We want an oscillating lawn sprinkler for people with small and medium gardens: a row of jets swinging from side to side over a rectangle of grass, up to about 200 m² on a good tap. Each side of the swing must be set separately, with a finger push under 20 N, and the setting has to stay put. Plan on 200,000 a year. It should sell for about 20 euros in the shop, so we need to make it for under 4.50.

It has to run on 1 to 4 bar and use no more than 20 L/min at 2 bar, because many outside taps give no more. It must hold 8 bar when a tap is slammed open. The hose side is fixed: the usual half-inch quick-connect coupling, and also a G 3/4 male hose end for people who have one. The shelf box allows 480 x 145 x 80 mm, and I want it under 400 g. It stays out in sun and rain for several summers. Children will grab and twist it, people will drag it by the hose (allow 50 N), and it mustn't tip over while running. Grit gets in, so the owner must be able to clean it out without special tools.

We mould plastics ourselves. Our toolroom builds moulds with slides, but not with unscrewing cores or angled pins. We also have lathes, mills, drilling jigs, hot-plate and ultrasonic welding, pad printing and an assembly line. Outside suppliers do aluminium extrusion, die casting, sheet metal, tube bending, headed and turned metal parts, springs and rubber.

**Design reasoning**

## What the water does to it

Sixteen 1.3 mm jets have 21 mm² of opening. With about 0.5 bar lost before them, a 2 bar tap gives 17 m/s, and a discharge factor of 0.8 makes that about 17 L/min. At 4 bar it is about 25 L/min.

That flow, 0.42 kg/s at some 24 m/s, pushes back with 10 N. With the jets 60° from upright, 8.7 N acts sideways at the tube's height and 5 N downward. The pressure case is 8 bar, the hose case 50 N.

## A straight tube with fanned jets

The row must spread lengthwise. A bent tube does this with plain radial holes, but 30° at each end of a 275 mm span needs a bow of 37 mm. On an axis 32 mm above the lawn, a 17 mm tube would then reach about 77 mm before any nozzle is added. That leaves under 3 mm of the height allowed.

I keep the tube straight and lean the jets instead, in 4° steps from -30° to +30°. An aluminium tube would need separate bosses to grip the nozzles. An ABS moulding includes them, which suits the cost aim. Each ASA nozzle has a 3.48 mm shank pressed into a 3.4 mm seat; 8 bar pushes it out with only 7 N.

## Why the motor reverses

A crank is the simple way to rock a tube, but it slows at both ends of its stroke. In sinusoidal motion the last tenth of the swing at either end takes about 20% of the time, so the lawn's edges get twice their share. Setting each side separately would also need an adjustable linkage.

I choose a turbine that runs either way, with a separate stop for each side. The tube then moves at an even speed between reversals.

A plate across the motor has two ports, and a rocker shuts one at a time. Each port drives the turbine in its own direction. Sending all 25 L/min through the turbine would give it over three times the 7 L/min it needs, so a sprung disc lets the rest bypass it. The spring presses with 1.5 N on a 9 mm hole, so the disc opens at about 0.24 bar.

## 535 turns to one

Five 3:1 steps and a last one of 22:10 give 3⁵ × 2.2 = 535:1. The wheels are stacked alternately on two shafts, inside a motor about 50 mm across. The last pinion walks round a gear on the central tube and takes the whole motor and spray tube with it. Water flows through the middle. One O-ring is the only seal that turns in normal use.

The gears are acetal, which runs in water without grease. The last mesh is module 0.75, the others 0.6, because the last one takes the abuse.

## When a child twists the tube

The gear train cannot be driven backward quickly, so a twist would strip it. Four sprung fingers on the central tube sit in 20 flutes in the inlet and should slip at about 0.4 Nm, an estimate to be tested. At the fixed gear's 8.25 mm radius that is 48 N. Over 5.4 mm of tooth, with a form factor of 0.28, it gives about 43 MPa; acetal yields near 65. A lug on the motor ends the swing at 67° each way.

## Reversing without stalling halfway

A valve moved slowly could stop with both ports half open. So the motor carries a lever whose arm meets the end of a slot in a range ring. The lever tilts, and its sprung plunger crosses the point of the rocker's cam and throws the rocker over.

The two red rings are the same ASA moulding, one turned over, which saves a mould. Each has a tab for the finger and a pawl that clicks every 10.6°. In the last click on both sides the tube swings about 121° in all.

## Standing on the grass

Metal rails between plastic ends would mean several pieces and joints. One hollow PP frame, in a UV-stabilised grade, does the job and serves the cost aim. It is 128 mm wide. The jets' overturning moment is 8.7 N × 32 mm = 280 Nmm; the 5 N downward and 3 N of weight resist with about 8 N × 63 mm = 500 Nmm.

The motor and tube swing up into the frame from below. A closed bearing at the far end would block that, so the frame has a wide tunnel there and a separate PP bearing snaps in afterwards.

## Welds, threads and moulds

Motor cup and cap are ABS, joined by an ultrasonic shear weld 3 mm long. At 8 bar the force is 0.8 MPa × π × 23.5² = 1,390 N, or 3.1 MPa in the weld. Screws and a gasket would need a wider flange and more assembly time. The tailpiece is welded into the inlet body in the same way.

At 200,000 a year nearly everything is injection moulded, with draft and cored-out sections. The five threaded mouldings besides the spray tube are threaded on a lathe: the nuts for lack of unscrewing cores, the male threads to keep parting lines off them. The tube's 16 seats point 16 ways, so they are cut in a jig together with its plug thread. The spindle and plunger are cold headed in stainless steel, and the springs are coiled.

Bought parts are two 2 × 30 mm shaft pins, six O-rings, two tapping screws and a 3/4 inch filter washer.

## Putting it together

1. Fit the central tube, lever and seals into the cup, then shafts, gears, toggle spring and plunger.
2. Build the port plate with spindle, pinion, turbine and rocker. Press it onto the shafts.
3. Add the bypass disc, its spring and the cap, and weld.
4. Put the swivel nut on the tailpiece and an O-ring into the inlet body, then weld the tailpiece in.
5. Slide on both rings and the inlet, and push in the stem clip.
6. Press the nozzles into the tube and join it to the motor with its nut.
7. Swing the unit into the frame, snap in the end bearing and drive two screws.
8. Fit the end plug, filter washer and hose adapter, then leak-test.

## Check against the brief

- **Size and mass:** met, 431 × 128 × 71 mm in a box of 480 × 145 × 80 mm, and about 315 g of the 400 g allowed.
- **Flow at 2 bar:** met by calculation, about 17 L/min against a limit of 20. A discharge factor of 0.9 would still keep it under.
- **Hose fittings:** met, a 15.8 mm quick-connect nipple that unscrews from a G 3/4 swivel nut.
- **Each side set separately:** met, one ring for each.
- **200 m²:** to be tested.
- **Running at 1 to 4 bar:** missed at 4 bar in the worst case, and otherwise to be tested. The turbine's estimated margin over a reversal is 1.2 at 1 bar and a friction of 0.2, and scale or grit could use it up. At 4 bar the rocker's throw is also tight: with all tolerances at their worst it needs a friction of 0.15 or less. At the 0.2 assumed for 1 bar it would fail, so the bypass must pass more water at 4 bar yet open no sooner, as the turbine can spare none at 1 bar; its size and spring have to be worked out together.
- **Finger force under 20 N:** missed in two cases. I estimate 8 to 17 N normally, but more than 20 N when the ring is very dry, or when a tab is pushed past the lever's arm and drags the motor round on its clutch. The tabs must be longer, for which the box leaves 9 mm, with a wider slot in the frame to let them in from below, and the clutch must slip sooner yet still trip the lever; both have to be worked out.
- **Setting stays put:** to be tested. A ring should hold twice the torque that trips the lever, but with ordinary limits a short pawl and a strong spring would leave only about 1.3 times. A stiffer pawl would make the tab harder to push. Instead I hold the pawl's nose, which lifts 0.6 mm over a notch, and the diameter of the inlet's notched drum each to ±0.05 mm, and the toggle spring's force to ±7%. That leaves 2 × 0.5 / 0.6 / 1.07 = 1.6 times. With high friction as well it may still creep a click. The longer tabs should leave room for a stiffer pawl, which has to be worked out with them.
- **8 bar:** to be tested; the motor weld sees 3.1 MPa. The grip of the nozzles' press fit must first be worked out at its loosest limits and after creep.
- **Twisting:** to be tested, with the clutch's slip torque.
- **Hose drag:** to be tested. A sideways pull puts about 20 MPa in the nipple's neck.
- **Tipping:** met by calculation, 280 Nmm against 500. Sliding at 4 bar is to be tested, since the side thrust is about equal to the downward force. A plain plastic edge won't grip wet grass that well, so the frame's lower edge has 13 blunt teeth down each side. They are 4 mm wide and cut 3 mm up into it, as longer tabs will take the spare height. Once they have sunk in, the motor still clears the ground by 2 mm. Their hold under only 8 N is to be tested too. If they slip, the frame needs pegs into the lawn, which aren't drawn.
- **Cleaning:** met for the tube, jets and filter washer, but missed for the motor. The end plug turns with a coin, and its pin clears a blocked jet. The welded motor cannot be opened, so fine grit that passes the filter can only be flushed through it. A finer filter must keep it out; how fine its mesh can be has to be found by trial, as it takes pressure and the turbine can spare none at 1 bar.
- **Several summers outside:** to be tested. Sunlight embrittles ordinary ABS and acetal, so the tube, motor cap, inlet, hose adapter, nuts and end plug need UV-stabilised grades as the frame does; these are still to be chosen.
- **Cost:** not costed, so the 4.50 euros isn't shown and must be worked out before release. The one-piece frame, the moulded tube, the shared ring and the welded motor serve it.

The model that follows doesn't yet have the closer limits for the pawl, drum and toggle spring, the changed bypass, the longer tabs with their wider slot and stiffer pawl, the easier clutch, the finer filter or the UV-stabilised grades. All of them hold up its release.

design.py (build123d, millimetres) builds the pieces and their assembly, and ends with product, the parts list, where each made piece names the folder of its shop programs. Its other words: bodies: what moves as one, the first standing still; joins: how the copies of a body hold; joints: a tree, each at 0 in the pose drawn; stops: copies that meet at the end of a range; couples: gears, screws, belts and cables; followers: pushed along until they touch; springs: their two ends; order: each copy with the way it comes from, and how far; show: about six seconds of the product at work; planet: wheels on a carrier; pushed: stays until it is moved on; limbs: a latch, tab or flap that bends as part of its piece; yearly: how many are made in a year; spec: the ratings, loads, sizes and flows of such a product; turn: leaves its place by turning; tolerances: datums, sizes and fits that matter, by piece. Part 1 of 2:

FILE: design.py
"""Compact oscillating lawn sprinkler: a water motor rocks a tube of 16 jets between two adjustable stops."""
from functools import cache
from math import acos, asin, cos, degrees, hypot, radians, sin, tan

from build123d import *


DRAFT = tan(radians(0.6))
AXIS_Z, MOTOR_X = 32, 194.5  # the tube's axis above the lawn; the outer face of the motor's floor
LEAN, CLICK = 8, 360 / 34
TAB_ANGLE = 5 * CLICK  # both tabs stand this far from upright, in their last click

# Frame
WALL = 2.6
HULL = [(-151, 11, 43, 3), (-150, 26, 52, 3), (-146, 40, 57.5, 2), (-138.5, 51, 59.5, 1), (-126, 59, 59.5, 1), (-108, 62.5, 60.5, 0), (-88, 63, 61.5, 0),
        (-60, 63, 61.5, 0), (-25, 63.5, 61, 0), (15, 64, 60.5, 0), (55, 64, 60.5, 0), (90, 63.5, 63, 0), (125, 63, 67, 0), (155, 63, 70, 0),
        (180, 63, 70.5, 0), (198, 62, 69.5, 0), (212, 58.5, 68, 0), (223.5, 51.5, 65.5, -1), (230.5, 41, 62.5, -1.5), (234, 29, 58, -2), (236, 14, 50, -2.5)]  # x, half width, height, lean
HULL_SINK = 5  # the oval sections are centred below the lawn, which gives the rim its draft
SADDLE = [(-138, 79, 26), (-122, 61, 25), (-114, 52.5, 23.5), (-106, 42.5, 17.5), (-98, 35, 7), (-86, 32.5, 0), (-50, 34.5, 0), (15, 37.5, 0),
          (80, 35, 0), (128, 31.5, 0), (142, 32, 0), (151, 38, 0), (158, 49.5, 0), (178, 84, 0)]  # top of the rails: x, height, fall to the sides
OPENING = [(-115.5, 0), (-114.5, 20), (-111.5, 34), (-102, 41), (-88, 41.5), (-65, 40), (-30, 38), (20, 36.5), (70, 38), (115, 41), (142, 43), (154, 38), (159, 24), (161, 0)]
SKIRT_Z = 14  # lower edge of the wall round the opening
WINDOW_X, WINDOW_L, SILL_Z, SILL_RISE = 206, 24.5, 42.8, 0.1
TAB_SLOT = 65  # the sills stop short of the rings so that the tabs pass from below
RECESS_R, RECESS_TOP, RECESS_X, COLLAR_D, COLLAR_L = 18, 23.5, -124.5, 21.5, 5
BEARING_L, LEDGE, HOOK_W = 10, 0.7, 6
ARCH_R = 16.5
RIB_XS, RIB = range(-90, 136, 28), 1.3
TEETH_XS, TOOTH_L = range(218, -119, -28), 3  # blunt teeth along the lower edge grip the grass
SCREW_X, SCREW_Y, BOSS_D, PILOT_D, PILOT_L = 224, 23, 7.4, 2.85, 19

# Spray tube; z runs downstream from its motor end
TUBE_AT, TUBE_L, TUBE_D, TUBE_BORE, FLAT, FLAT_L = 49.5, 275, 17, 12.5, 7.85, 255
JETS, JET_STEP, FAN_Z, FAN_DEPTH = 16, 4, 142.5, 161  # the jets fan out from one point below the tube
BOSS_TOP, JET_BOSS_D, SEAT_D, SEAT_L, JET_D, NOZZLE_L = 13.1, 6.2, 3.4, 12, 1.3, 5
CLIP_AT, CLIP_T, CLIP_D, CLIP_GROOVE, KEYWAY_W, KEYWAY_R = 10, 2, 20, 15.4, 3, 7.75
PLUG_THREAD, PLUG_L, PLUG_NECK, PLUG_MOUTH, PLUG_TAPPED = (14, 1.5), 17, 2.5, 14.4, 19.5  # M14 x 1.5, sealed by an O-ring 12 x 1.5
PLUG_HEAD, PLUG_LAND = 16, 1
PIPS_Z = 28  # four pips keep the loosened nut near its end of the tube
OUTLET_THREAD, OUTLET_RELIEF, TUBE_NUT_AT, TUBE_NUT_L, TUBE_NUT_D, TUBE_NUT_TAPPED = (22, 1.5), 2.5, 49, 14.5, 26, 10.2  # M22 x 1.5

# Motor; z runs downstream from its floor, y is up at mid-sweep
MOTOR_R, MOTOR_WALL, CAP_TOP = 24.5, 2.4, 44.5
FLOOR, PLATE_Z, PLATE_T, PLATE_R, ROOF_Z = 3.7, 32, 2, 23, 41  # floor and roof bear 8 bar
SEAM_Z, SEAM_R, WELD_R, WELD_L, MELT = 23.5, 27, 23.35, 3, 0.14  # ultrasonic shear joints: cup, cap and tailpiece are each moulded with MELT of stock all round
TRAP_W, TRAP_DEPTH = 1.2, 0.5  # a groove in the cup's flange takes the weld's flash
JOURNAL_D, GLAND_D, GLAND_Z, THRUST_Z, THRUST_R, FLANGE_TOP = 13.1, 15.55, 2.7, 5.8, 9.55, 7.2  # for an O-ring 13 x 1.5
SWING, LUG_L = 67, 3  # a lug on the cup ends the swing either way when a hand twists the tube
MODULE, PINION, WHEEL, LAST_MODULE, FIXED_GEAR, SHIFT, BACKLASH, GEARS = 0.6, 10, 30, 0.75, 22, 0.3, 0.12, 5
GEAR_Z, GEAR_L, WHEEL_T, OUTPUT_L, OUTPUT_T, PIN_D, SHAFT_SEAT, SHAFT_Z, SHAFT_L = 7.5, 6.4, 1.8, 10.3, 4.2, 2, 1.97, 3, 30
GEAR_ZS = [GEAR_Z] + [GEAR_Z + OUTPUT_L - OUTPUT_T * (1 - k % 2) + GEAR_L * (k // 2) for k in range(GEARS - 1)]  # stacked on the two shafts in turn
CENTRES = MODULE * (PINION + WHEEL) / 2 - 0.05  # the teeth push the gears apart by the play of their bores
SHAFTS = [(side * CENTRES * sin(radians(30)), CENTRES * cos(radians(30))) for side in (1, -1)]
SPINDLE_Z, SPINDLE_L, COLLAR_AT, SPINDLE_D, TURBINE_Z, TURBINE_R, TURBINE_L, BLADES = 28.6, 17, 3, 2.6, 34.6, 10, 5.4, 14
BLADE_TOP, SHROUD_R, SHROUD_ARC, VENT_R, VENT_D = 6.4, 10.6, 45, 3.95, 2.2

# Bypass: a sprung disc leaves the turbine 6 to 8 L/min at 0.3 to 0.5 bar while the tap gives 1 to 4 bar
BYPASS_Y, BYPASS_D, DISC_T, LIFT = 16, 9, 1.2, 2.5
BYPASS_SPRING = {"wire": 0.4, "outer": 5.6, "active_coils": 4, "free_length": 9.6, "fitted_length": ROOF_Z - PLATE_Z - PLATE_T - DISC_T}

# Reversing valve: the lever's sprung plunger holds one flap shut until it has crossed the point of the rocker's cam, then throws the rocker over
VALVE_Y, PORT_X, PORT_D, ROCKER_Z, ROCKER_TILT, ROCKER_PINS, CAM_L, CAM_ANGLE = -16.3, 5.4, 6.2, 30.8, 8, 10.7, 8, 40
PIVOT_Z, LEVER_TILT, LEVER_D, LEVER_L, GUIDE_W, ARM_D, ARM_L, GROOVE_END, GROOVE_FLATS = 4.5, 6.5, 7.5, 17.3, 10.4, 5, 19, 7.3, 4
LEVER_GLAND_D, LEVER_GLAND_Z = 9.85, 4.2  # for an O-ring 7.5 x 1.5
WING_L = 5.5
PLUNGER_D, NOSE_R, PLUNGER_BODY, PLUNGER_L = 3.9, 0.8, 10, 17
FLANK = radians(CAM_ANGLE - ROCKER_TILT)
PLUNGER_AT = ((ROCKER_Z - PIVOT_Z) * cos(FLANK) - CAM_L * cos(radians(CAM_ANGLE)) - NOSE_R) / cos(FLANK + radians(LEVER_TILT))  # from the lever's pivot to the nose's centre
TOGGLE_SPRING = {"wire": 0.45, "outer": 3.7, "active_coils": 9, "free_length": 11.9, "fitted_length": PLUNGER_AT - PLUNGER_BODY}

# Range rings and inlet, on the motor's z
RINGS_Z, RING_L, RING_WEB, TAB_R, PAD_R, PAD_ANGLE = -11.2, 10.8, 2.4, 38, 26.2, 9
NOTCH_TIP, NOTCH_ROOT, PAWL_Y, PAWL_L, PAWL_T, PAWL_H, PAWL_FLANK, SLOT = 10.9, 10.2, 11.3, 11, 2.9, 10, 40, (136, 280)
PAWL_RIB, SLOT_LEAN = 1.6, 10
OVERRUN, STOP_R, STOP_ARC = 3, 27.2, 16  # a ring is stopped this many degrees past its last click, a few millimetres above the sill
EARS_Z, EAR_T, END_PLATE_Z, BARREL_R, BARREL_END = -22.4, 3.8, -36.8, 11.7, -40.2
STEM_CLIP_Z, STEM_CLIP_D, STEM_GROOVE, INLET_GLAND_D, INLET_GLAND_Z = -26.3, 16, 10.7, 14.7, -27.9  # for an O-ring 12 x 1.5
TAIL_Z, TAIL_D, TAIL_NECK, TAIL_FLANGE_D, TAIL_FLANGE_Z, TAIL_END = -31, 18, 19, 24.3, -43, -46.3
HOSE_THREAD = (26.44, 1.814)  # G 3/4
INLET_NUT_L, INLET_NUT_D, INLET_NUT_LIP, INLET_NUT_TAPPED = 19, 31, 2.5, 13.6
WASHER_T, WASHER_SET, ADAPTER_L, ADAPTER_THREAD_L, NIPPLE_D, NIPPLE_GROOVE = 3, 2.5, 37, 12, 15.8, 32.3  # 1/2 inch quick-connect nipple

# Slip clutch: four fingers on the central tube click over flutes in the tailpiece at about 0.4 Nm, when the tube is held or forced
FINGER_Z, STEM_END, FLUTES, FLUTE_TIP, FLUTE_ROOT, FLUTE_Z = -34.5, -45.8, 20, 5.45, 6.1, -43.5


def polar(r, angle):
    return r * cos(radians(angle)), r * sin(radians(angle))


def turned(*outline, radii=()):
    """A solid of revolution about z from (r, z) corners; radii: (corner number, radius)."""
    with BuildPart() as body:
        with BuildSketch(Plane.XZ) as section:
            Polygon(*outline, align=None)
            for corner, radius in radii:
                fillet(section.vertices().sort_by_distance((*outline[corner], 0))[0], radius)
        revolve(axis=Axis.Z)
    return body.part


def post(d, z0, z1, slope=-DRAFT):
    """A round post or hole, d across at z0, drafted toward z1."""
    return turned((0, z0), (d / 2, z0), (d / 2 + slope * abs(z1 - z0), z1), (0, z1))


def ribbed(root, tip, count, z0, z1, shape=(-0.32, -0.16, 0.16, 0.32), phase=0):
    """A ribbed drum that has these radii at z0 and is drafted toward z1."""
    with BuildPart() as drum:
        for z in (z0, z1):
            less = 1.5 * DRAFT * abs(z - z0)
            with BuildSketch(Plane.XY.offset(z)):
                Polygon(*[polar(r - less, phase + (k + f) * 360 / count) for k in range(count) for r, f in zip((root, tip, tip, root), shape)], align=None)
        loft(ruled=True)
    return drum.part


def sector(r0, r1, start, end):
    """A piece of a ring between two angles."""
    with BuildSketch() as piece:
        Circle(r1)
        Circle(r0, mode=Mode.SUBTRACT)
        Polygon((0, 0), *[polar(2 * r1, start + (end - start) * k / 4) for k in range(5)], align=None, mode=Mode.INTERSECT)
    return piece.sketch


@cache
def teeth(count, module=MODULE):
    """Involute spur gear outline, 20 degrees, with fully rounded roots, a tooth on +x. Pinions are shifted out and wheels in."""
    shift, depth = (SHIFT, 1.5) if count == PINION else (-SHIFT, 1.25)
    pitch, alpha = module * count / 2, radians(20)
    base, root, tip = pitch * cos(alpha), pitch + module * (shift - depth), pitch + module * (shift + 1)
    involute = lambda r: degrees(tan(a := acos(min(base / r, 1))) - a)
    half = lambda r: 90 / count + degrees((module * shift * tan(alpha) - BACKLASH / 4) / pitch) + involute(pitch) - involute(r)
    foot = root + 0.65 * module
    radii = [foot + (tip - foot) * k / 7 for k in range(8)]
    with BuildSketch() as gear:
        with BuildLine():
            for k in range(count):
                at = 360 * k / count
                rise, fall = ([polar(r, at + side * half(r)) for r in radii] for side in (-1, 1))
                Spline(rise)
                Line(rise[-1], fall[-1])
                Spline(fall[::-1])
                ThreePointArc(fall[0], polar(root, at + 180 / count), polar(foot, at + 360 / count - half(foot)))
        make_face()
    return gear.sketch


def hull(inset=0):
    """The frame's outer form, a long loaf with round ends; with inset, the room inside it."""
    middle, half = (HULL[0][0] + HULL[-1][0]) / 2, (HULL[-1][0] - HULL[0][0]) / 2
    with BuildPart() as body:
        for x, width, height, lean in HULL:
            with BuildSketch(Plane((middle + (x - middle) * (1 - inset / half), 0, 0), (0, 1, 0), (cos(radians(lean)), 0, -sin(radians(lean))))):
                with BuildLine():
                    a, b = width * (1 - inset / 63.5), (height + HULL_SINK) * (1 - inset / 68)
                    oval = Spline([(polar(a, angle)[0], polar(b, angle)[1] - HULL_SINK) for angle in range(0, 181, 15)], tangents=((0, 1), (0, -1)), tangent_scalars=(1, 1))
                    Line(oval @ 1, oval @ 0)
                make_face()
        loft()
        split(bisect_by=Plane.XY.offset(-inset))
    return body.part


def saddle(grow=0):
    """The scoop between bow and hood that leaves the tops of the rails."""
    steps = [hypot(b[0] - a[0], b[1] - a[1]) for a, b in zip(SADDLE, SADDLE[1:])]
    along = [sum(steps[:k]) for k in range(len(SADDLE))]
    with BuildPart() as body:
        for y in (70, 0, -70):
            line = Edge.make_spline([(x, z - fall * bool(y)) for x, z, fall in SADDLE], parameters=along)
            points = [Vector(x, z - fall * bool(y)) for x, z, fall in SADDLE]
            points = [p + line.tangent_at(p).rotate(Axis.Z, -90) * grow for p in points]
            with BuildSketch(Plane.XZ.offset(y)):
                with BuildLine():
                    add(Edge.make_spline(points, parameters=along))
                    Polyline(points[-1], (points[-1].X, 100), (points[0].X, 100), points[0])
                make_face()
        loft()
    return body.part


def opening(grow=0):
    """The long opening between the rails, with 3 degrees of draft."""
    outline = [(x, -y) for x, y in OPENING] + OPENING[-2::-1]
    middle, half = (OPENING[0][0] + OPENING[-1][0]) / 2, (OPENING[-1][0] - OPENING[0][0]) / 2
    with BuildPart() as body:
        for z in (SKIRT_Z, 80):
            out = grow + (z - AXIS_Z) * tan(radians(3))
            with BuildSketch(Plane.XY.offset(z)):
                with BuildLine():
                    Spline([(middle + (x - middle) * (1 + out / half), y * (1 + out / 40)) for x, y in outline], tangents=((0, -1), (0, -1)), tangent_scalars=(1, 1))
                make_face()
        loft(ruled=True)
    return body.part


def window(grow=0):
    """The trough across the hood in which the tabs stand; its sills slope inward."""
    with BuildPart() as body:
        for y in (70, 0, -70):
            sill = SILL_Z + SILL_RISE * abs(y) - grow
            with BuildSketch(Plane.XZ.offset(y)) as section:
                Polygon(*[(WINDOW_X + side * (WINDOW_L / 2 + grow + (z - 55) * tan(radians(2.2))), z) for side, z in ((-1, 80), (-1, sill), (1, sill), (1, 80))], align=None)
                fillet(section.vertices().group_by(Axis.Y)[0], 2 + grow)
        loft(ruled=True)
    return body.part


def arch(r, x0, x1, side=-1, reach=AXIS_Z + 3):
    """A round-ended notch about the tube's axis from x0 to x1, open downward (side -1) or upward, with draft."""
    with BuildPart() as body:
        with BuildSketch(Plane.YZ.offset(x0)):
            with Locations((0, AXIS_Z)):
                Circle(r)
            y, z = polar(r, 1.5)
            flare = y + reach * tan(radians(1.5))
            Polygon(*[(-y, AXIS_Z - side * z), (y, AXIS_Z - side * z), (flare, AXIS_Z + side * (reach - z)), (-flare, AXIS_Z + side * (reach - z))][::side], align=None)
        extrude(amount=x1 - x0)
    return body.part


def shield(grow, z0, z1):
    """The outline of the tunnel in the bow, grown by so much at z0 and drafted wider as z rises; z runs outward from the bearing's face."""
    with BuildPart() as body:
        for z in (z0, z1):
            r, top = (size + grow + (z - z0) * DRAFT for size in (RECESS_R, RECESS_TOP))
            with BuildSketch(Plane.XY.offset(z)):
                with BuildLine():
                    ThreePointArc((-r, 0), (0, -r), (r, 0))
                    Line((r, 0), (r, top - 3))
                    ThreePointArc((r, top - 3), (0, top), (-r, top - 3))
                    Line((-r, top - 3), (-r, 0))
                make_face()
        loft(ruled=True)
    return body.part


def tunnel():
    """Through the bow, with a ledge for the end bearing; the end plug is reached through it."""
    return BEARING * (shield(0, 0, -15) + shield(LEDGE, 0, 40))


@cache
def frame_outside():
    """All that is seen of the frame, still solid."""
    with BuildPart() as body:
        add(hull())
        add(saddle(), mode=Mode.SUBTRACT)
        fillet(body.edges(Select.NEW), 3)
        add(opening(), mode=Mode.SUBTRACT)
        fillet([e for e in body.edges(Select.NEW) if e.center().Z > SKIRT_Z + 5], 2)
        add(window(), mode=Mode.SUBTRACT)
        fillet(body.edges(Select.NEW), 1.2)
    return body.part


@cache
def frame_hollow():
    # The room under the frame with its notches, less ribs and screw bosses
    with BuildPart() as body:
        add(hull(WALL))
        for cut in (saddle(WALL), opening(WALL), window(WALL)):
            add(cut, mode=Mode.SUBTRACT)
        add(arch(RECESS_R + WALL + 0.4, -160, RECESS_X + 11, side=1), mode=Mode.SUBTRACT)
        with BuildSketch(Plane.XZ):
            with Locations(*[(x, SKIRT_Z + 0.5) for x in RIB_XS]):
                Polygon((-RIB / 2, 0), (RIB / 2, 0), (RIB / 2 + 25 * DRAFT, 25), (-RIB / 2 - 25 * DRAFT, 25), align=None)
        extrude(amount=70, both=True, mode=Mode.SUBTRACT)
        with Locations(*[(SCREW_X, y, AXIS_Z + EAR_T / 2) for y in (-SCREW_Y, SCREW_Y)]):
            add(post(BOSS_D, 0, 30, DRAFT), mode=Mode.SUBTRACT)
            add(post(PILOT_D, 0, PILOT_L, -0.009))
        add(arch(MOTOR_R + 1.5, 180, WINDOW_X))  # the motor comes in from below
        add(arch(SEAM_R, 150, 180))
        add(arch(NOTCH_TIP + 3, WINDOW_X, SCREW_X))
        add(arch(ARCH_R, SCREW_X + 4, 240))
        with BuildSketch(Plane.XY.offset(AXIS_Z - RECESS_R - WALL - 2)):  # a window for the bearing's hook
            with Locations((RECESS_X - BEARING_L + 2.3, 0)):
                Rectangle(5, HOOK_W + 1.2)
        extrude(amount=WALL + 3, taper=1)
        with BuildSketch(Plane.XY.offset(SILL_Z + SILL_RISE * TAB_SLOT / 2 + 1)):
            with Locations((WINDOW_X, 0)):
                Rectangle(WINDOW_L - 1, TAB_SLOT)
        extrude(amount=-10, taper=-1.5)
    return body.part


def make_frame():
    with BuildPart() as frame:
        add(frame_outside())
        add(frame_hollow(), mode=Mode.SUBTRACT)
        add(tunnel(), mode=Mode.SUBTRACT)
        with BuildSketch(Plane.XZ):  # the lower edge is cut away between the teeth, which are 4 mm wide at their tips
            Polygon((-160, -1), (240, -1), (240, TOOTH_L),
                    *[(x + dx, z) for x in TEETH_XS for dx, z in ((3, TOOTH_L), (1.8, -0.6), (-1.8, -0.6), (-3, TOOTH_L))], (-160, TOOTH_L), align=None)
        extrude(amount=70, both=True, mode=Mode.SUBTRACT)
    return frame.part


def make_end_bearing():
    # The floor and collar of the bow's recess are snapped in, as no slide could leave them in one piece with the frame
    low = -RECESS_R - LEDGE + 0.1 - BEARING_L * DRAFT
    with BuildPart() as bearing:
        add(shield(LEDGE - 0.1, 0, BEARING_L))
        add(shield(LEDGE - 1.6, 2, BEARING_L), mode=Mode.SUBTRACT)
        add(post(COLLAR_D, 0, -COLLAR_L))
        add(post(TUBE_D + 0.4, 2, -COLLAR_L, DRAFT), mode=Mode.SUBTRACT)
        with BuildSketch(Plane.XY.offset(BEARING_L)):  # two slits free the hook
            with Locations((-HOOK_W / 2 - 0.7, low), (HOOK_W / 2 + 0.7, low)):
                Rectangle(1.4, 6)
        extrude(amount=2 - BEARING_L, taper=0.6, mode=Mode.SUBTRACT)
        with BuildSketch(Plane.YZ):
            Polygon((low + 0.8, BEARING_L), (low - 0.7, BEARING_L), (low - 0.7, BEARING_L - 0.6), (low + 0.8, BEARING_L - 4), align=None)
        extrude(amount=HOOK_W / 2 - 0.5, both=True)
        split(bisect_by=Plane((0, RECESS_TOP + 0.1, 0), z_dir=(0, -1, 1.5 * DRAFT)))  # a flat for the gate
    return bearing.part


def jet_places():
    """The top of each boss, its z along the jet."""
    leans = [(k - (JETS - 1) / 2) * JET_STEP for k in range(JETS)]
    return [Location((0, BOSS_TOP, FAN_Z + FAN_DEPTH * tan(radians(a))), (a - 90, 0, 0)) for a in leans]


def tube_bore():
    """Two drafted cores meet half way; the far mouth leads the plug's O-ring in."""
    r, mouth, gland = TUBE_BORE / 2, PLUG_MOUTH / 2, TUBE_L - PLUG_LAND - PLUG_NECK
    return turned((0, 0), (r, 0), (r - TUBE_L / 2 * tan(radians(0.51)), TUBE_L / 2), (r, gland - 0.8), (mouth, gland),
                  (mouth, TUBE_L - PLUG_LAND), (mouth + 0.35, TUBE_L), (0, TUBE_L))


def tube_blank():
    r = TUBE_D / 2
    with BuildPart() as tube:
        add(turned((0, 0), (r - 0.3, 0), (r, 0.3), (r, CLIP_AT), (CLIP_GROOVE / 2, CLIP_AT), (CLIP_GROOVE / 2, CLIP_AT + CLIP_T + 0.2), (r, CLIP_AT + CLIP_T + 0.2),
                   (r, TUBE_L - 0.3), (r - 0.3, TUBE_L), (0, TUBE_L)))
        with BuildSketch():  # the flat carries the bosses, and lets the tube into the motor one way up
            Polygon((-5, FLAT - 5 * DRAFT), (0, FLAT), (5, FLAT - 5 * DRAFT), (5, r + 1), (-5, r + 1), align=None)
        extrude(amount=FLAT_L, mode=Mode.SUBTRACT)
        with BuildSketch(), PolarLocations(KEYWAY_R + 1, 2):  # two keyways take the motor's ribs
            Rectangle(2, KEYWAY_W)
        extrude(amount=CLIP_AT - 1, mode=Mode.SUBTRACT)
        with BuildSketch(Plane.XY.offset(PIPS_Z)), PolarLocations(r - 0.2, 2):  # a fine seam runs along each side
            Circle(0.4)
        extrude(amount=FLAT_L - PIPS_Z)
        with Locations((0, 0, PIPS_Z)), PolarLocations(r - 0.4, 4, 30):
            Sphere(0.8)
        with Locations(*jet_places()):
            Cylinder(JET_BOSS_D / 2, 9, align=(Align.CENTER, Align.CENTER, Align.MAX))
        add(tube_bore(), mode=Mode.SUBTRACT)
    return tube.part


def make_spray_tube():
    with BuildPart() as tube:
        add(tube_blank())
        with Locations(*jet_places()):
            Cylinder(SEAT_D / 2, SEAT_L, align=(Align.CENTER, Align.CENTER, Align.MAX), mode=Mode.SUBTRACT)
        add(post(TUBE_BORE, TUBE_L, TUBE_L - PLUG_TAPPED - 3, 0), mode=Mode.SUBTRACT)
        add(post(PLUG_THREAD[0], TUBE_L, TUBE_L - PLUG_TAPPED, 0), mode=Mode.SUBTRACT)
    return tube.part

def make_nozzle():  # its shank is pressed into the seat
    r = SEAT_D / 2 + 0.04
    with BuildPart() as nozzle:
        add(turned((JET_D / 2, 0.9), (2.5, 0.9), (2.5, 0), (r, 0), (r, 0.8 - NOZZLE_L), (r - 0.2, -NOZZLE_L), (JET_D / 2 + 0.1, -NOZZLE_L), radii=[(1, 0.4)]))
    return nozzle.part


def split_ring(outer, groove):
    """A clip that snaps sideways into a groove."""
    with BuildPart() as clip:
        with BuildSketch():
            Circle(outer / 2)
            Circle(groove / 2 + 0.03, mode=Mode.SUBTRACT)
            Rectangle(groove - 1.2, outer, align=(Align.CENTER, Align.MIN), mode=Mode.SUBTRACT)
        extrude(amount=CLIP_T)
        split(bisect_by=Plane.XZ.offset(outer / 2 - 0.4), keep=Keep.BOTTOM)  # a flat for the gate
    return clip.part


def make_tube_clip():  # the tube nut bears on it
    return split_ring(CLIP_D, CLIP_GROOVE)


def make_stem_clip():  # keeps the central tube in the inlet body, free to turn
    return split_ring(STEM_CLIP_D, STEM_GROOVE)

def make_tube_nut():
    major, minor, lip, r = OUTLET_THREAD[0] / 2, (OUTLET_THREAD[0] - OUTLET_THREAD[1]) / 2, TUBE_NUT_L - 2, TUBE_NUT_D / 2
    with BuildPart() as nut:
        add(ribbed(r - 0.6, r + 0.1, 32, 1, TUBE_NUT_L - 0.6))
        add(turned((0, 0), (r + 0.1, 0), (r + 0.2, 1), (r - 0.9, 1), (r - 0.9, TUBE_NUT_L - 0.6), (r - 1.4, TUBE_NUT_L), (0, TUBE_NUT_L)))
        add(turned((0, 0), (major, 0), (major, TUBE_NUT_TAPPED), (minor, TUBE_NUT_TAPPED), (minor, lip), (TUBE_D / 2 + 0.2, lip),
                   (TUBE_D / 2 + 0.2, TUBE_NUT_L), (0, TUBE_NUT_L)), mode=Mode.SUBTRACT)
    return nut.part


def make_end_plug():  # a coin turns it; its pin clears a blocked jet
    major, neck = PLUG_THREAD[0] / 2, -PLUG_LAND - PLUG_NECK
    with BuildPart() as plug:
        add(post(20.2, 0, 2, 0))
        add(ribbed(9.4, 10, 20, 2, PLUG_HEAD))
        add(turned((0, 0), (major, 0), (major, -PLUG_LAND), (6, -PLUG_LAND), (6, neck), (major, neck), (major, 1 - PLUG_L), (major - 1, -PLUG_L),
                   (0.6, -PLUG_L), (0.5, -PLUG_L - 7), (0, -PLUG_L - 7)))
        add(turned((0, PLUG_HEAD), (6.9, PLUG_HEAD), (6.7, 2), (4.1, 2), (3.9, 2 - PLUG_L), (0, 2 - PLUG_L), radii=[(2, 0.6), (4, 0.6)]), mode=Mode.SUBTRACT)
        with Locations((0, 0, PLUG_HEAD)):
            Box(22, 2.6, 5.6, mode=Mode.SUBTRACT)
    return plug.part


def make_motor_cup(melt=0):  # drawn as welded; all inside it and on its floor
    inner, weld, well_floor, gland = MOTOR_R - MOTOR_WALL, WELD_R + MELT + melt, LEVER_GLAND_Z + 2.5, GLAND_D / 2
    stop = Vector(LEVER_D / 2 + 0.2, 0, LEVER_L - 2).rotate(Axis.Y, LEVER_TILT) + (0, 0, PIVOT_Z)
    with BuildPart() as cup:
        add(turned((0, 0), (MOTOR_R - 0.3, 0), (MOTOR_R, SEAM_Z - 2.8), (SEAM_R, SEAM_Z - 2), (SEAM_R, SEAM_Z), (WELD_R + TRAP_W + 0.2, SEAM_Z),
                   (WELD_R + TRAP_W, SEAM_Z - TRAP_DEPTH), (weld, SEAM_Z - TRAP_DEPTH), (weld - 0.05, SEAM_Z + WELD_L),
                   (WELD_R - 0.15, SEAM_Z + WELD_L + 0.3), (WELD_R - 0.22, PLATE_Z - 0.6), (WELD_R - 0.5, PLATE_Z), (inner - 0.1, PLATE_Z), (inner - 0.3, 13),
                   (inner - 0.9, FLOOR), (0, FLOOR), radii=[(1, 1), (14, 1.2)]))
        add(post(2 * THRUST_R + 1, FLOOR, THRUST_Z))
        extrude(sector(JOURNAL_D / 2 + 0.2, NOTCH_ROOT - 0.1, SWING / 2, 180 - SWING / 2), amount=-LUG_L)
        for place, z in zip(SHAFTS, GEAR_ZS):  # a pillar under each stack of gears
            with Locations(place):
                add(post(4.3, FLOOR, z - 0.1))
        with BuildSketch(Plane.XY.offset(FLOOR)):  # a well guides and stops the lever
            with Locations((0, -THRUST_R - 0.2)):
                Rectangle(2 * stop.X + 3.4, 12.6, align=(Align.CENTER, Align.MAX))
        extrude(amount=stop.Z - FLOOR, taper=0.51)
        with BuildSketch(Plane.XY.offset(stop.Z)):
            with Locations((0, VALVE_Y)):
                RectangleRounded(2 * stop.X, GUIDE_W + 0.25, 3)
        extrude(amount=well_floor - stop.Z, taper=0.51, mode=Mode.SUBTRACT)
        with Locations((0, VALVE_Y)):  # the lever's gland with its lead-in, ball socket and hole
            add(post(LEVER_GLAND_D, LEVER_GLAND_Z, well_floor, 0), mode=Mode.SUBTRACT)
            add(post(LEVER_GLAND_D, well_floor - 0.8, well_floor, 0.34), mode=Mode.SUBTRACT)
            add(post(ARM_D + 1.8, 0, PIVOT_Z - 1, -0.14), mode=Mode.SUBTRACT)
            with Locations((0, 0, PIVOT_Z)):
                Sphere(LEVER_D / 2 + 0.05, mode=Mode.SUBTRACT)
        add(turned((0, 0), (JOURNAL_D / 2 + 0.02, 0), (JOURNAL_D / 2 + 0.05, GLAND_Z), (gland - 0.01, GLAND_Z), (gland + 0.01, THRUST_Z - 1), (gland + 0.37, THRUST_Z),
                   (0, THRUST_Z)), mode=Mode.SUBTRACT)
        with Locations(*SHAFTS):
            add(post(SHAFT_SEAT, SHAFT_Z, GEAR_Z - 0.5, 0), mode=Mode.SUBTRACT)  # the shafts' tight seats
            add(post(PIN_D + 0.02, GEAR_Z - 0.5, GEAR_ZS[1], 1.3 * DRAFT), mode=Mode.SUBTRACT)
        with BuildSketch(Plane.XY.offset(SEAM_Z + WELD_L + 0.5)), Locations((0, PLATE_R)):  # a slot for the cap's key
            Rectangle(2.9, 4)
        extrude(amount=6, taper=-0.9, mode=Mode.SUBTRACT)
    return cup.part


def fork():
    """Two springy arms with lips."""
    gap, lip = PIN_D / 2 + 0.08, ROCKER_Z - PIN_D / 2 - 0.3
    with BuildSketch() as arms:
        Polygon((gap - 0.28, PLATE_Z), (gap - 0.25, ROCKER_Z), (gap, ROCKER_Z), (gap, lip + 0.6), (gap - 0.22, lip), (gap + 0.3, lip - 1), (gap + 0.9, lip - 1),
                (gap + 1, PLATE_Z), align=None)
        mirror(about=Plane.YZ)
    return arms.sketch


def make_port_plate():
    top, inner, blind = PLATE_Z + PLATE_T, MOTOR_R - MOTOR_WALL, SHAFT_Z + SHAFT_L + 0.2
    ports = [(x, VALVE_Y) for x in (-PORT_X, PORT_X)]
    with BuildPart() as plate:
        add(post(2 * PLATE_R, PLATE_Z, top, 0))
        add(post(5, SPINDLE_Z + COLLAR_AT + 0.2, TURBINE_Z - 0.2, 0))
        with BuildSketch(Plane.XY.offset(PLATE_Z)):  # the seats, and the bridge on which the rocker rolls
            with Locations(*ports):
                Circle(PORT_D / 2 + 1)
            with Locations((0, VALVE_Y)):
                Rectangle(PORT_X, PORT_D - 1)
        extrude(amount=ROCKER_Z - PLATE_Z)
        with BuildSketch(*[Plane.XZ.offset(side * (ROCKER_PINS / 2 - 0.55) - VALVE_Y) for side in (-1, 1)]):  # the rocker's pins click into two forks
            add(fork())
        extrude(amount=0.55, both=True)
        for place, z in zip(SHAFTS, GEAR_ZS[::-1]):  # funnels lead the shafts into tight blind holes, which hold the plate down until the cap is on
            with Locations(place):
                add(post(4.5, PLATE_Z, z + GEAR_L + 0.2))
                add(turned((0, z + GEAR_L + 0.2), (1.55, z + GEAR_L + 0.2), (1.15, z + GEAR_L + 0.6), (SHAFT_SEAT / 2, PLATE_Z - 0.5), (SHAFT_SEAT / 2, blind), (0, blind)),
                    mode=Mode.SUBTRACT)
        with BuildSketch(Plane.XY.offset(top)):  # the guide walls aim each port's jet along its own side of the turbine
            Circle(TURBINE_R + 2.4)
            Circle(TURBINE_R + 0.9, mode=Mode.SUBTRACT)
            Rectangle(14, 30, align=(Align.CENTER, Align.MAX), mode=Mode.INTERSECT)
            with Locations((0, -TURBINE_R - 1.5)):
                Rectangle(1.5, 12, align=(Align.CENTER, Align.MAX))
            for side, start in ((1, 0), (-1, 180 - SHROUD_ARC)):  # the outer walls follow the rim and keep the jet in the blades
                add(sector(SHROUD_R, SHROUD_R + 1.5, start, start + SHROUD_ARC))
                with Locations((side * (SHROUD_R + 0.75), 0)):
                    Rectangle(1.5, PLATE_R, align=(Align.CENTER, Align.MAX))
            Circle(inner - 0.1, mode=Mode.INTERSECT)
        extrude(amount=ROOF_Z - 0.2 - top, taper=0.6)
        add(turned((inner - 1.4, ROOF_Z), (inner, ROOF_Z), (inner, top), (inner - 0.15, top), (inner - 0.6, ROOF_Z - 0.8)), mode=Mode.SUBTRACT)  # the walls follow the cap
        with Locations(*ports):
            add(post(PORT_D, ROCKER_Z, top, DRAFT), mode=Mode.SUBTRACT)
        with BuildSketch(Plane.XY.offset(PLATE_Z)):
            with Locations((0, BYPASS_Y)):
                Circle(BYPASS_D / 2)
            with Locations((0, PLATE_R)):  # the cap's key passes here
                Rectangle(3.4, 2)
        extrude(amount=PLATE_T + 1, mode=Mode.SUBTRACT)
        add(post(SPINDLE_D + 0.12, SPINDLE_Z, TURBINE_Z, 0), mode=Mode.SUBTRACT)
        split(bisect_by=Plane.YZ.offset(PLATE_R - 0.5), keep=Keep.BOTTOM)  # a flat for the gate
    return plate.part


def make_bypass_disc():  # its hub slides on a pin of the cap, and meets the roof at full lift
    r, hub = BYPASS_D / 2, ROOF_Z - PLATE_Z - PLATE_T - LIFT
    with BuildPart() as disc:
        add(turned((0, -0.7), (r - 1, -0.7), (r - 0.3, 0), (r + 0.8, 0), (r + 0.8, DISC_T), (2.3, DISC_T), (2.25, hub), (0, hub)))
        add(post(PIN_D + 0.35, -0.7, hub, DRAFT), mode=Mode.SUBTRACT)
        add(post(3.4, hub, hub - 0.6, -1), mode=Mode.SUBTRACT)
    return disc.part


def make_spring(wire, outer, fitted_length, **_):
    with BuildPart() as spring:
        with BuildSketch():
            Circle(outer / 2)
            Circle(outer / 2 - wire, mode=Mode.SUBTRACT)
        extrude(amount=fitted_length)
    return spring.part


def outlet_socket():
    """The socket that takes the spray tube, with two ribs for its keyways and a pocket for its O-ring."""
    with BuildPart() as socket:
        with BuildSketch(Plane.XY.offset(TUBE_AT + CLIP_AT)):
            Circle(TUBE_D / 2 + 0.25)
            with Locations((0, FLAT + 0.25)):
                Rectangle(12, 2, align=(Align.CENTER, Align.MIN), mode=Mode.SUBTRACT)
        extrude(amount=-CLIP_AT - 0.3, taper=0.9)
        with BuildSketch(Plane.XY.offset(TUBE_AT - 0.3)), PolarLocations(KEYWAY_R + 1.18, 2):
            Rectangle(2, KEYWAY_W - 0.08)
        extrude(amount=CLIP_AT - 2, taper=0.7, mode=Mode.SUBTRACT)
        add(post(15.8, TUBE_AT - 1.55, TUBE_AT, 2 * DRAFT))
    return socket.part


def make_motor_cap(melt=0):  # drawn as welded; its skirt slides over the cup's rim and is welded to the foot of it
    inner, top, seat, end = MOTOR_R - MOTOR_WALL, PLATE_Z + PLATE_T + 0.1, TUBE_AT - 1.55, TUBE_AT + CLIP_AT
    major, collar, weld = OUTLET_THREAD[0] / 2, TUBE_NUT_AT - 0.5, WELD_R + MELT - melt
    with BuildPart() as cap:
        add(turned((inner, top), (WELD_R - 0.17, top), (WELD_R - 0.06, SEAM_Z + WELD_L + 0.3), (weld - 0.05, SEAM_Z + WELD_L), (weld, SEAM_Z),
                   (SEAM_R, SEAM_Z), (SEAM_R, SEAM_Z + 2.3), (MOTOR_R + 1.1, SEAM_Z + 2.3),
                   (MOTOR_R + 1, top), (MOTOR_R, top + 2), (MOTOR_R - 0.1, CAP_TOP - 1.6), (MOTOR_R - 1, CAP_TOP - 1.6), (MOTOR_R - 1.05, CAP_TOP), (12.6, CAP_TOP), (12.5, collar),
                   (10, collar), (10, collar + OUTLET_RELIEF), (major, collar + OUTLET_RELIEF), (major, end - 3.5), (10.05, end - 2.5), (10, end), (6, end), (6, seat - 1.8),
                   (9.2, seat - 1.8), (9.4, ROOF_Z + 1.6), (11, ROOF_Z), (inner - 0.5, ROOF_Z), radii=[(10, 0.6), (12, 1), (13, 0.8), (14, 0.6), (26, 0.8)]))
        add(outlet_socket(), mode=Mode.SUBTRACT)
        with BuildSketch(Plane.XY.offset(seat - 1.8)):  # three spokes hold the turbine's second bearing
            with PolarLocations(4, 3, 90):
                Rectangle(5, 1.3)
        extrude(amount=1.8)
        add(post(4.8, seat, ROOF_Z + 0.3))
        add(post(PIN_D + 0.25, ROOF_Z, seat), mode=Mode.SUBTRACT)
        add(post(3.6, ROOF_Z + 0.3, ROOF_Z + 1.3, -0.8), mode=Mode.SUBTRACT)
        with Locations((0, BYPASS_Y)):  # the bypass disc's pointed pin
            add(turned((0, ROOF_Z), (PIN_D / 2 + 0.08, ROOF_Z), (PIN_D / 2, top - 0.4), (0.5, top - 1.2), (0, top - 1.2)))
        with BuildSketch(Plane.XY.offset(top)), Locations((0, WELD_R - 0.3)):  # the key
            Rectangle(3, 1.6)
        extrude(amount=SEAM_Z + WELD_L + 0.8 - top, taper=0.9)
    return cap.part


def make_compound_gear(module=MODULE, length=GEAR_L, wheel=WHEEL_T):
    with BuildPart() as gear:
        add(post(4.2, 0, 0.3, 0))
        extrude(Plane.XY.offset(0.3) * teeth(PINION, module), amount=length - wheel - 0.3)
        extrude(Plane.XY.offset(length - wheel) * teeth(WHEEL), amount=wheel)
        add(post(PIN_D + 0.1, 0, length, 0), mode=Mode.SUBTRACT)
    return gear.part


def make_output_gear():  # its coarse pinion and wide wheel bear the torque at which the clutch slips
    with BuildPart() as gear:
        add(make_compound_gear(LAST_MODULE, OUTPUT_L, OUTPUT_T))
        add(turned((2.4, OUTPUT_L), (2.5, OUTPUT_L - 2), (6.3, OUTPUT_L - 2), (6.4, OUTPUT_L), radii=[(1, 0.5), (2, 0.5)]), mode=Mode.SUBTRACT)
    return gear.part


def make_turbine_pinion():
    with BuildPart() as pinion:
        extrude(teeth(PINION), amount=COLLAR_AT)
        add(post(PIN_D - 0.05, 0, COLLAR_AT, 0), mode=Mode.SUBTRACT)
    return pinion.part


def spindle_outline():
    r, collar, shoulder = PIN_D / 2, SPINDLE_D / 2, TURBINE_Z - SPINDLE_Z
    return [(0, 0), (r - 0.2, 0), (r, 0.3), (r, COLLAR_AT), (collar, COLLAR_AT), (collar, shoulder), (r, shoulder), (r, SPINDLE_L - 0.3), (r - 0.2, SPINDLE_L), (0, SPINDLE_L)]


def make_spindle():  # its collar runs in the plate; pinion and turbine are pressed over knurls against it
    return turned(*spindle_outline())


def make_turbine():  # straight blades run either way; vents in the disc relieve its thrust
    with BuildPart() as turbine:
        with BuildSketch():
            Circle(TURBINE_R)
            with PolarLocations(VENT_R, BLADES // 2):
                Circle(VENT_D / 2, mode=Mode.SUBTRACT)
        extrude(amount=1.2)
        with BuildSketch(Plane.XY.offset(1.2)), PolarLocations(TURBINE_R - 2.3, BLADES):
            Rectangle(4.4, 1.05)
        extrude(amount=BLADE_TOP - 1.2, taper=0.6)
        fillet([e for e in turbine.edges().filter_by(GeomType.LINE).filter_by_position(Axis.Z, 1.1, 1.3) if e.length > 4], 0.5)
        add(post(4.8, 1.2, TURBINE_L))
        add(post(PIN_D - 0.05, 0, TURBINE_L, 0), mode=Mode.SUBTRACT)
    return turbine.part


def rocker_cam():
    with BuildPart() as cam:
        with BuildSketch(Plane.XY.offset(-1)):
            Rectangle(9.4, 2.6)
        extrude(amount=-CAM_L, taper=0.6)
        with BuildSketch(Plane.XZ) as wedge:
            Polygon((0, -CAM_L), *[(side * CAM_L / tan(radians(CAM_ANGLE)), 0) for side in (1, -1)], align=None)
            fillet(wedge.vertices().sort_by(Axis.Y)[0], 0.25)
        extrude(amount=2, both=True, mode=Mode.INTERSECT)
    return cam.part


def make_rocker():  # each flap shuts one port; z = 0 is the ridge on which it rolls
    with BuildPart() as rocker:
        for side in (-1, 1):
            with BuildSketch(Plane.XY.rotated((0, side * ROCKER_TILT, 0))):
                with Locations((side * PORT_X, 0)):
                    Circle(PORT_D / 2 + 0.9)
                with Locations((side * PORT_X / 2, 0)):
                    Rectangle(PORT_X, PORT_D + 1.8)
            extrude(amount=-1.6)
            with Locations((0, side * (ROCKER_PINS / 2 - 1), 0)):
                Cylinder(PIN_D / 2, 2, rotation=(90, 0, 0))
        add(rocker_cam())
        for side in (-1, 1):
            split(bisect_by=Plane.XY.rotated((0, side * ROCKER_TILT, 0)), keep=Keep.BOTTOM)
    return rocker.part


def make_switch_lever():  # z = 0 is the centre of the ball on which it tilts
    r, tip = LEVER_D / 2, ARM_D / 2 - (ARM_L - 3) * DRAFT
    with BuildPart() as lever:
        add(turned((0, LEVER_L), (r + LEVER_L * DRAFT, LEVER_L), (r, 0), (ARM_D / 2, 0), (ARM_D / 2, -2.8), (tip, 0.5 - ARM_L), (tip - 0.4, -ARM_L), (0, -ARM_L)))
        add(Solid.make_sphere(r, angle2=0))
        with BuildSketch(Plane.XY.offset(LEVER_L)):  # pads meet the ends of the well
            Rectangle(LEVER_D + 0.4, 3.6)
        extrude(amount=-2.8)
        with BuildSketch(Plane.XY.offset(LEVER_L)):  # wings run between its sides
            Rectangle(3, GUIDE_W - 0.1)
        extrude(amount=-WING_L, taper=0.6)
        add(post(PLUNGER_D + 0.05, 0, LEVER_L, 0.009), mode=Mode.SUBTRACT)
        add(post(2.1, -ARM_L, -9), mode=Mode.SUBTRACT)
        with Locations(*[(0, side * (GROOVE_FLATS / 2 + 1), -GROOVE_END) for side in (-1, 1)]):
            Box(ARM_D, 2, GROOVE_END - PIVOT_Z, align=(Align.CENTER, Align.CENTER, Align.MIN), mode=Mode.SUBTRACT)
    return lever.part


def plunger_outline():
    """From the tail, which stands in the spring, to the side of the nose, whose centre is z = 0."""
    r = PLUNGER_D / 2
    return [(0, -PLUNGER_L), (1.1, -PLUNGER_L), (1.3, 0.4 - PLUNGER_L), (1.3, -PLUNGER_BODY), (r, -PLUNGER_BODY), (r, (NOSE_R / sin(radians(30)) - r / tan(radians(30)))), polar(NOSE_R, 30)]


def make_plunger():
    with BuildPart() as plunger:
        with BuildSketch(Plane.XZ):
            with BuildLine():
                Polyline((0, NOSE_R), *plunger_outline())
                CenterArc((0, 0), NOSE_R, 30, 60)
            make_face()
        revolve(axis=Axis.Z)
    return plunger.part


def make_lever_bushing():  # snaps into the arm's grooves and keeps the ball in its socket; its ridge rocks on the cup's floor
    ridge, low = -PIVOT_Z - 0.2, 0.05 - GROOVE_END
    with BuildPart() as bushing:
        with BuildSketch(Plane.XY.offset(low)):
            Circle(ARM_D / 2 + 0.05)
            Rectangle(ARM_D + 1, GROOVE_FLATS + 0.1, mode=Mode.INTERSECT)
            Rectangle(5, 1.2, align=(Align.MIN, Align.CENTER))
        opening = extrude(amount=3, mode=Mode.PRIVATE)
        add(post(8.8, low, ridge, 0))
        add(opening, mode=Mode.SUBTRACT)
        for side in (-1, 1):
            split(bisect_by=Plane.XY.offset(ridge).rotated((0, side * (LEVER_TILT + 2), 0)), keep=Keep.BOTTOM)
    return bushing.part


def stem(play=0):
    """The central tube's journal, or with play its bore."""
    return post(JOURNAL_D + 2 * play, THRUST_Z, TAIL_Z)


def make_central_tube():  # carries the fixed gear round which the motor walks, and the clutch's fingers
    flange, top, neck = THRUST_Z + 0.1, GEAR_ZS[1] - 0.4, JOURNAL_D / 2 - (THRUST_Z - TAIL_Z) * DRAFT
    with BuildPart() as tube:
        add(turned((0, FLANGE_TOP), (THRUST_R, FLANGE_TOP), (THRUST_R, flange), (GLAND_D / 2 - 0.15, flange), (GLAND_D / 2 - 0.15, flange - 1), (0, flange - 1)))
        extrude(Plane.XY.offset(FLANGE_TOP) * teeth(FIXED_GEAR, LAST_MODULE), amount=top - FLANGE_TOP)
        add(stem())
        add(turned((0, TAIL_Z), (neck, TAIL_Z), (neck - 0.4, FINGER_Z), (FLUTE_TIP - 0.15, STEM_END), (0, STEM_END)))
        add(ribbed(neck - 1, neck - 0.01, 4, TAIL_Z, STEM_END, (-0.15, -0.015, 0.015, 0.15)))
        with BuildSketch(Plane.XY.offset(STEM_END)), PolarLocations(5, 4, 45):
            Rectangle(4, 1.7)
        extrude(amount=FINGER_Z - STEM_END, taper=0.55, mode=Mode.SUBTRACT)
        with BuildSketch(Plane.XY.offset(STEM_CLIP_Z - 0.05)):
            Circle(JOURNAL_D / 2)
            Circle(STEM_GROOVE / 2, mode=Mode.SUBTRACT)
        extrude(amount=CLIP_T + 0.1, mode=Mode.SUBTRACT)
        add(turned((0, STEM_END), (4.2, STEM_END), (4, STEM_CLIP_Z), (4.3, 2), (4.8, 6), (4.9, top), (0, top)), mode=Mode.SUBTRACT)
    return tube.part

def make_range_ring():
    """z = 0 is the face that meets the other ring, which is the same piece turned over; the tab spans both."""
    with BuildPart() as ring:
        add(ribbed(MOTOR_R, MOTOR_R + 0.08, 120, 0, RING_L, (-0.5, 0)))
        add(post(2 * MOTOR_R - 4.4, RING_WEB, RING_L, 2 * DRAFT), mode=Mode.SUBTRACT)
        # The slot's end trips the lever; it leans back, so that both rings meet the arm at their common face, far from its pivot
        slot = extrude(sector(-VALVE_Y - ARM_D / 2 - 0.5, -VALVE_Y + ARM_D / 2 + 0.6, SLOT[0], SLOT[1] + 3), amount=RING_WEB, mode=Mode.PRIVATE)
        add(slot.split(Plane((0, 0, 0), z_dir=(*polar(1, SLOT[1] - 90), tan(radians(SLOT_LEAN))))), mode=Mode.SUBTRACT)
        with BuildSketch():  # the hub is close on the side against which the pawl presses it
            with Locations((0, 0.1)):
                Circle(NOTCH_TIP + 0.15)
            Polygon((-5.2, 8), (PAWL_L, 8), (PAWL_L, PAWL_Y + PAWL_T + 1.6), (-5.2, PAWL_Y + PAWL_T + 1.6), align=None)
            Circle(MOTOR_R - 2.5, mode=Mode.INTERSECT)
        extrude(amount=RING_WEB, mode=Mode.SUBTRACT)
        with BuildSketch():  # the springy pawl; its nose stands a click past the arm's nearest point, so that it lifts as easily either way
            Polygon((-3.9, PAWL_Y), (20.3, PAWL_Y), (18.2, PAWL_Y + PAWL_T), (-3.9, PAWL_Y + PAWL_T), align=None)
            with Locations((PAWL_L + 0.3, PAWL_Y)):  # a rib ties its root to the rim
                Rectangle(PAWL_RIB, MOTOR_R, align=(Align.MIN, Align.MIN))
            Circle(MOTOR_R - 1, mode=Mode.INTERSECT)
            nose, heel = NOTCH_ROOT + 0.1, 0.15 + 1.7 / tan(radians(PAWL_FLANK))
            with Locations(Rot(0, 0, CLICK)):
                Polygon((-0.15, nose), (0.15, nose), (heel, nose + 1.7), (-heel + 0.7, nose + 1.7), (-heel + 0.7, nose + 1.7 - 0.7 * tan(radians(PAWL_FLANK))), align=None)
        extrude(amount=PAWL_H, taper=0.55)
        stop = 360 - TAB_ANGLE - OVERRUN - degrees(asin(EAR_T / 2 / (MOTOR_R + 0.6)))
        for r, start, end in ((PAD_R, 90 - PAD_ANGLE, 90 + PAD_ANGLE), (STOP_R, stop - STOP_ARC, stop)):  # the tab's pad, and underneath the lug that meets an ear of the inlet
            extrude(sector(MOTOR_R + 0.3, r, start, end), amount=RING_L, both=True, taper=0.55)
            extrude(sector(MOTOR_R - 1, MOTOR_R + 1, start + 0.5, end - 0.5), amount=RING_L, taper=0.55)
        add(tab())
    return ring.part

def tab():
    half = RING_L - 0.3
    with BuildPart() as blade:
        with BuildSketch(Plane.XZ.offset(-MOTOR_R - 0.8)):
            with BuildLine():
                for side in (-1, 1):
                    ThreePointArc((side * 1.5, -RING_L), (side * 1.9, 0), (side * 1.5, RING_L))
                    Line((-1.5, side * RING_L), (1.5, side * RING_L))
            make_face()
        extrude(amount=MOTOR_R - TAB_R)
        with BuildSketch(Plane.YZ) as outline:
            Rectangle(2 * TAB_R, 2 * half)
            fillet(outline.vertices(), 5)
        extrude(amount=3, both=True, mode=Mode.INTERSECT)
        fillet([e for e in blade.edges() if abs(e.center().X) > 1 and e.center().Y > MOTOR_R + 1], 1.3)
    return blade.part


def make_inlet_body():
    screw_z, gland, socket = MOTOR_X - SCREW_X, INLET_GLAND_D / 2, TAIL_D / 2
    more = 1.5 * DRAFT * (RINGS_Z - EARS_Z)
    with BuildPart() as inlet:
        add(ribbed(NOTCH_ROOT + more, NOTCH_TIP + more, round(360 / CLICK), EARS_Z, -0.3, (-0.455, -0.045, 0.045, 0.455), 90 + CLICK / 2))
        extrude(Plane.XY.offset(-LUG_L - 0.3) * sector(5, 12, -SWING / 2, 180 + SWING / 2), amount=LUG_L + 1, mode=Mode.SUBTRACT)  # the cup's lug swings here
        add(post(2 * BARREL_R, EARS_Z, BARREL_END, 0))
        with BuildSketch(Plane.XZ):  # the ears also keep the rings on, and their horns stop them
            half = [(MOTOR_R + 0.6, EARS_Z), (MOTOR_R + 0.6, EARS_Z + 3), (SCREW_Y + 4.5, EARS_Z + 3), (SCREW_Y + 4.5, screw_z - 3), (SCREW_Y + 2, screw_z - 4.5),
                    (ARCH_R - 2, END_PLATE_Z + 1), (ARCH_R - 2, END_PLATE_Z)]
            Polygon(*half[::-1], *[(-x, z) for x, z in half], align=None)
            with Locations((-SCREW_Y, screw_z), (SCREW_Y, screw_z)):
                Circle(2, mode=Mode.SUBTRACT)
        extrude(amount=EAR_T / 2, both=True)
        add(end_plate())
        add(stem(0.08), mode=Mode.SUBTRACT)
        add(turned((0, INLET_GLAND_Z), (gland - 0.01, INLET_GLAND_Z), (gland + 0.02, TAIL_Z + 0.9), (gland + 0.35, TAIL_Z), (socket - 0.1, TAIL_Z), (socket, BARREL_END),
                   (0, BARREL_END)), mode=Mode.SUBTRACT)  # the O-ring's gland with its lead-in, and the tailpiece's socket
        with BuildSketch(Plane.XZ), Locations((0, STEM_CLIP_Z + CLIP_T / 2)):  # the stem clip's slot
            Rectangle(STEM_CLIP_D + 1.5, CLIP_T + 0.1)
        extrude(amount=BARREL_R + 1, both=True, taper=-0.55, mode=Mode.SUBTRACT)
    return inlet.part


def end_plate():
    """Closes the hood's arch round the inlet."""
    r, low = ARCH_R - 0.5, MOTOR_R + 1
    with BuildPart() as plate:
        with BuildSketch(Plane.XY.offset(END_PLATE_Z - 2)):
            Polygon((-r, 0), (-r + 0.5, -low), (r - 0.5, -low), (r, 0), align=None)
            Circle(low, mode=Mode.INTERSECT)
            Circle(r)
        extrude(amount=4)
        with BuildSketch(Plane.YZ):
            with Locations((0, END_PLATE_Z)):
                Polygon((-low, -0.95), (0, -1.25), (low, -0.95), (low, 0.95), (0, 1.25), (-low, 0.95), align=None)
        extrude(amount=ARCH_R, both=True, mode=Mode.INTERSECT)
    return plate.part


def make_tailpiece(melt=0):  # drawn as welded; its flange holds the swivel nut and backs the washer
    r, flange, band = TAIL_D / 2, TAIL_FLANGE_D / 2, BARREL_END + WELD_L
    with BuildPart() as tail:
        add(turned((6.55, TAIL_Z - 0.1), (r - 0.5, TAIL_Z - 0.1), (r - 0.22, TAIL_Z - 0.7), (r - 0.15, band + 0.3), (r + melt - 0.03, band), (r + melt, BARREL_END),
                   (TAIL_NECK / 2 - 0.03, BARREL_END), (TAIL_NECK / 2, TAIL_FLANGE_Z), (flange, TAIL_FLANGE_Z), (flange, TAIL_END), (FLUTE_TIP - 0.2, TAIL_END),
                   (FLUTE_TIP - 0.2, FLUTE_Z - 0.3), (6.35, FLUTE_Z + 1.4)))
        add(ribbed(FLUTE_TIP + 0.03, FLUTE_ROOT + 0.03, FLUTES, FLUTE_Z + 1.4, TAIL_END, (-0.45, -0.06, 0.06, 0.45)), mode=Mode.SUBTRACT)
        split(bisect_by=Plane.YZ.offset(flange - 0.5), keep=Keep.BOTTOM)  # a flat for the gate
    return tail.part


def make_inlet_nut():
    major, minor, lip, r = HOSE_THREAD[0] / 2, (HOSE_THREAD[0] - HOSE_THREAD[1]) / 2, INLET_NUT_L - INLET_NUT_LIP, INLET_NUT_D / 2
    with BuildPart() as nut:
        add(ribbed(r - 0.4, r + 0.1, 56, 1.5, INLET_NUT_L - 1))
        add(turned((0, 0), (r - 0.5, 0), (r + 0.15, 0.7), (r + 0.2, 1.5), (r - 0.7, 1.5), (r - 0.7, INLET_NUT_L - 1), (r - 1.2, INLET_NUT_L), (0, INLET_NUT_L)))
        add(turned((0, 0), (major, 0), (major, INLET_NUT_TAPPED), (minor, INLET_NUT_TAPPED), (minor, lip), (TAIL_NECK / 2 + 0.15, lip),
                   (TAIL_NECK / 2 + 0.12, INLET_NUT_L), (0, INLET_NUT_L)), mode=Mode.SUBTRACT)
    return nut.part


def adapter_bore():
    return turned((0, 0), (9.5, 0), (9.35, 8), (7.5, 12.5), (6.9, 16), (4.6, 18.7), (4.1, 22), (4.25, ADAPTER_L), (0, ADAPTER_L))


def make_hose_adapter():
    major, r, g = HOSE_THREAD[0] / 2, NIPPLE_D / 2, NIPPLE_GROOVE
    with BuildPart() as adapter:
        add(turned((0, 0), (major - 1.3, 0), (major, 1.3), (major, ADAPTER_THREAD_L - 0.6), (11.6, ADAPTER_THREAD_L + 0.2), (11.6, 13), (10.1, 13.3), (9.2, 17.5),
                   (6.3, 20.5), (6.3, 24), (r, 25), (r, 27), (r - 0.15, 27.3), (r - 0.15, g - 1.6), (5.85, g - 1.5), (5.85, g + 1.5), (r - 0.15, g + 1.6), (r - 0.15, ADAPTER_L), (0, ADAPTER_L),
                   radii=[(7, 0.8), (8, 3.5), (10, 0.8), (17, 1.3)]))
        add(adapter_bore(), mode=Mode.SUBTRACT)
    return adapter.part


def make_filter_washer():
    with BuildPart() as washer:
        add(turned((7.5, 0), (12.5, 0), (12.5, WASHER_T), (7.5, WASHER_T), (5, 9), (0, 9), (0, 8.5), (4.6, 8.5), (7, WASHER_T), (7, 1)))
        with PolarLocations(5.3, 12):
            with Locations((0, 0, 7)):
                Box(4.4, 1.5, 6, mode=Mode.SUBTRACT)
    return washer.part
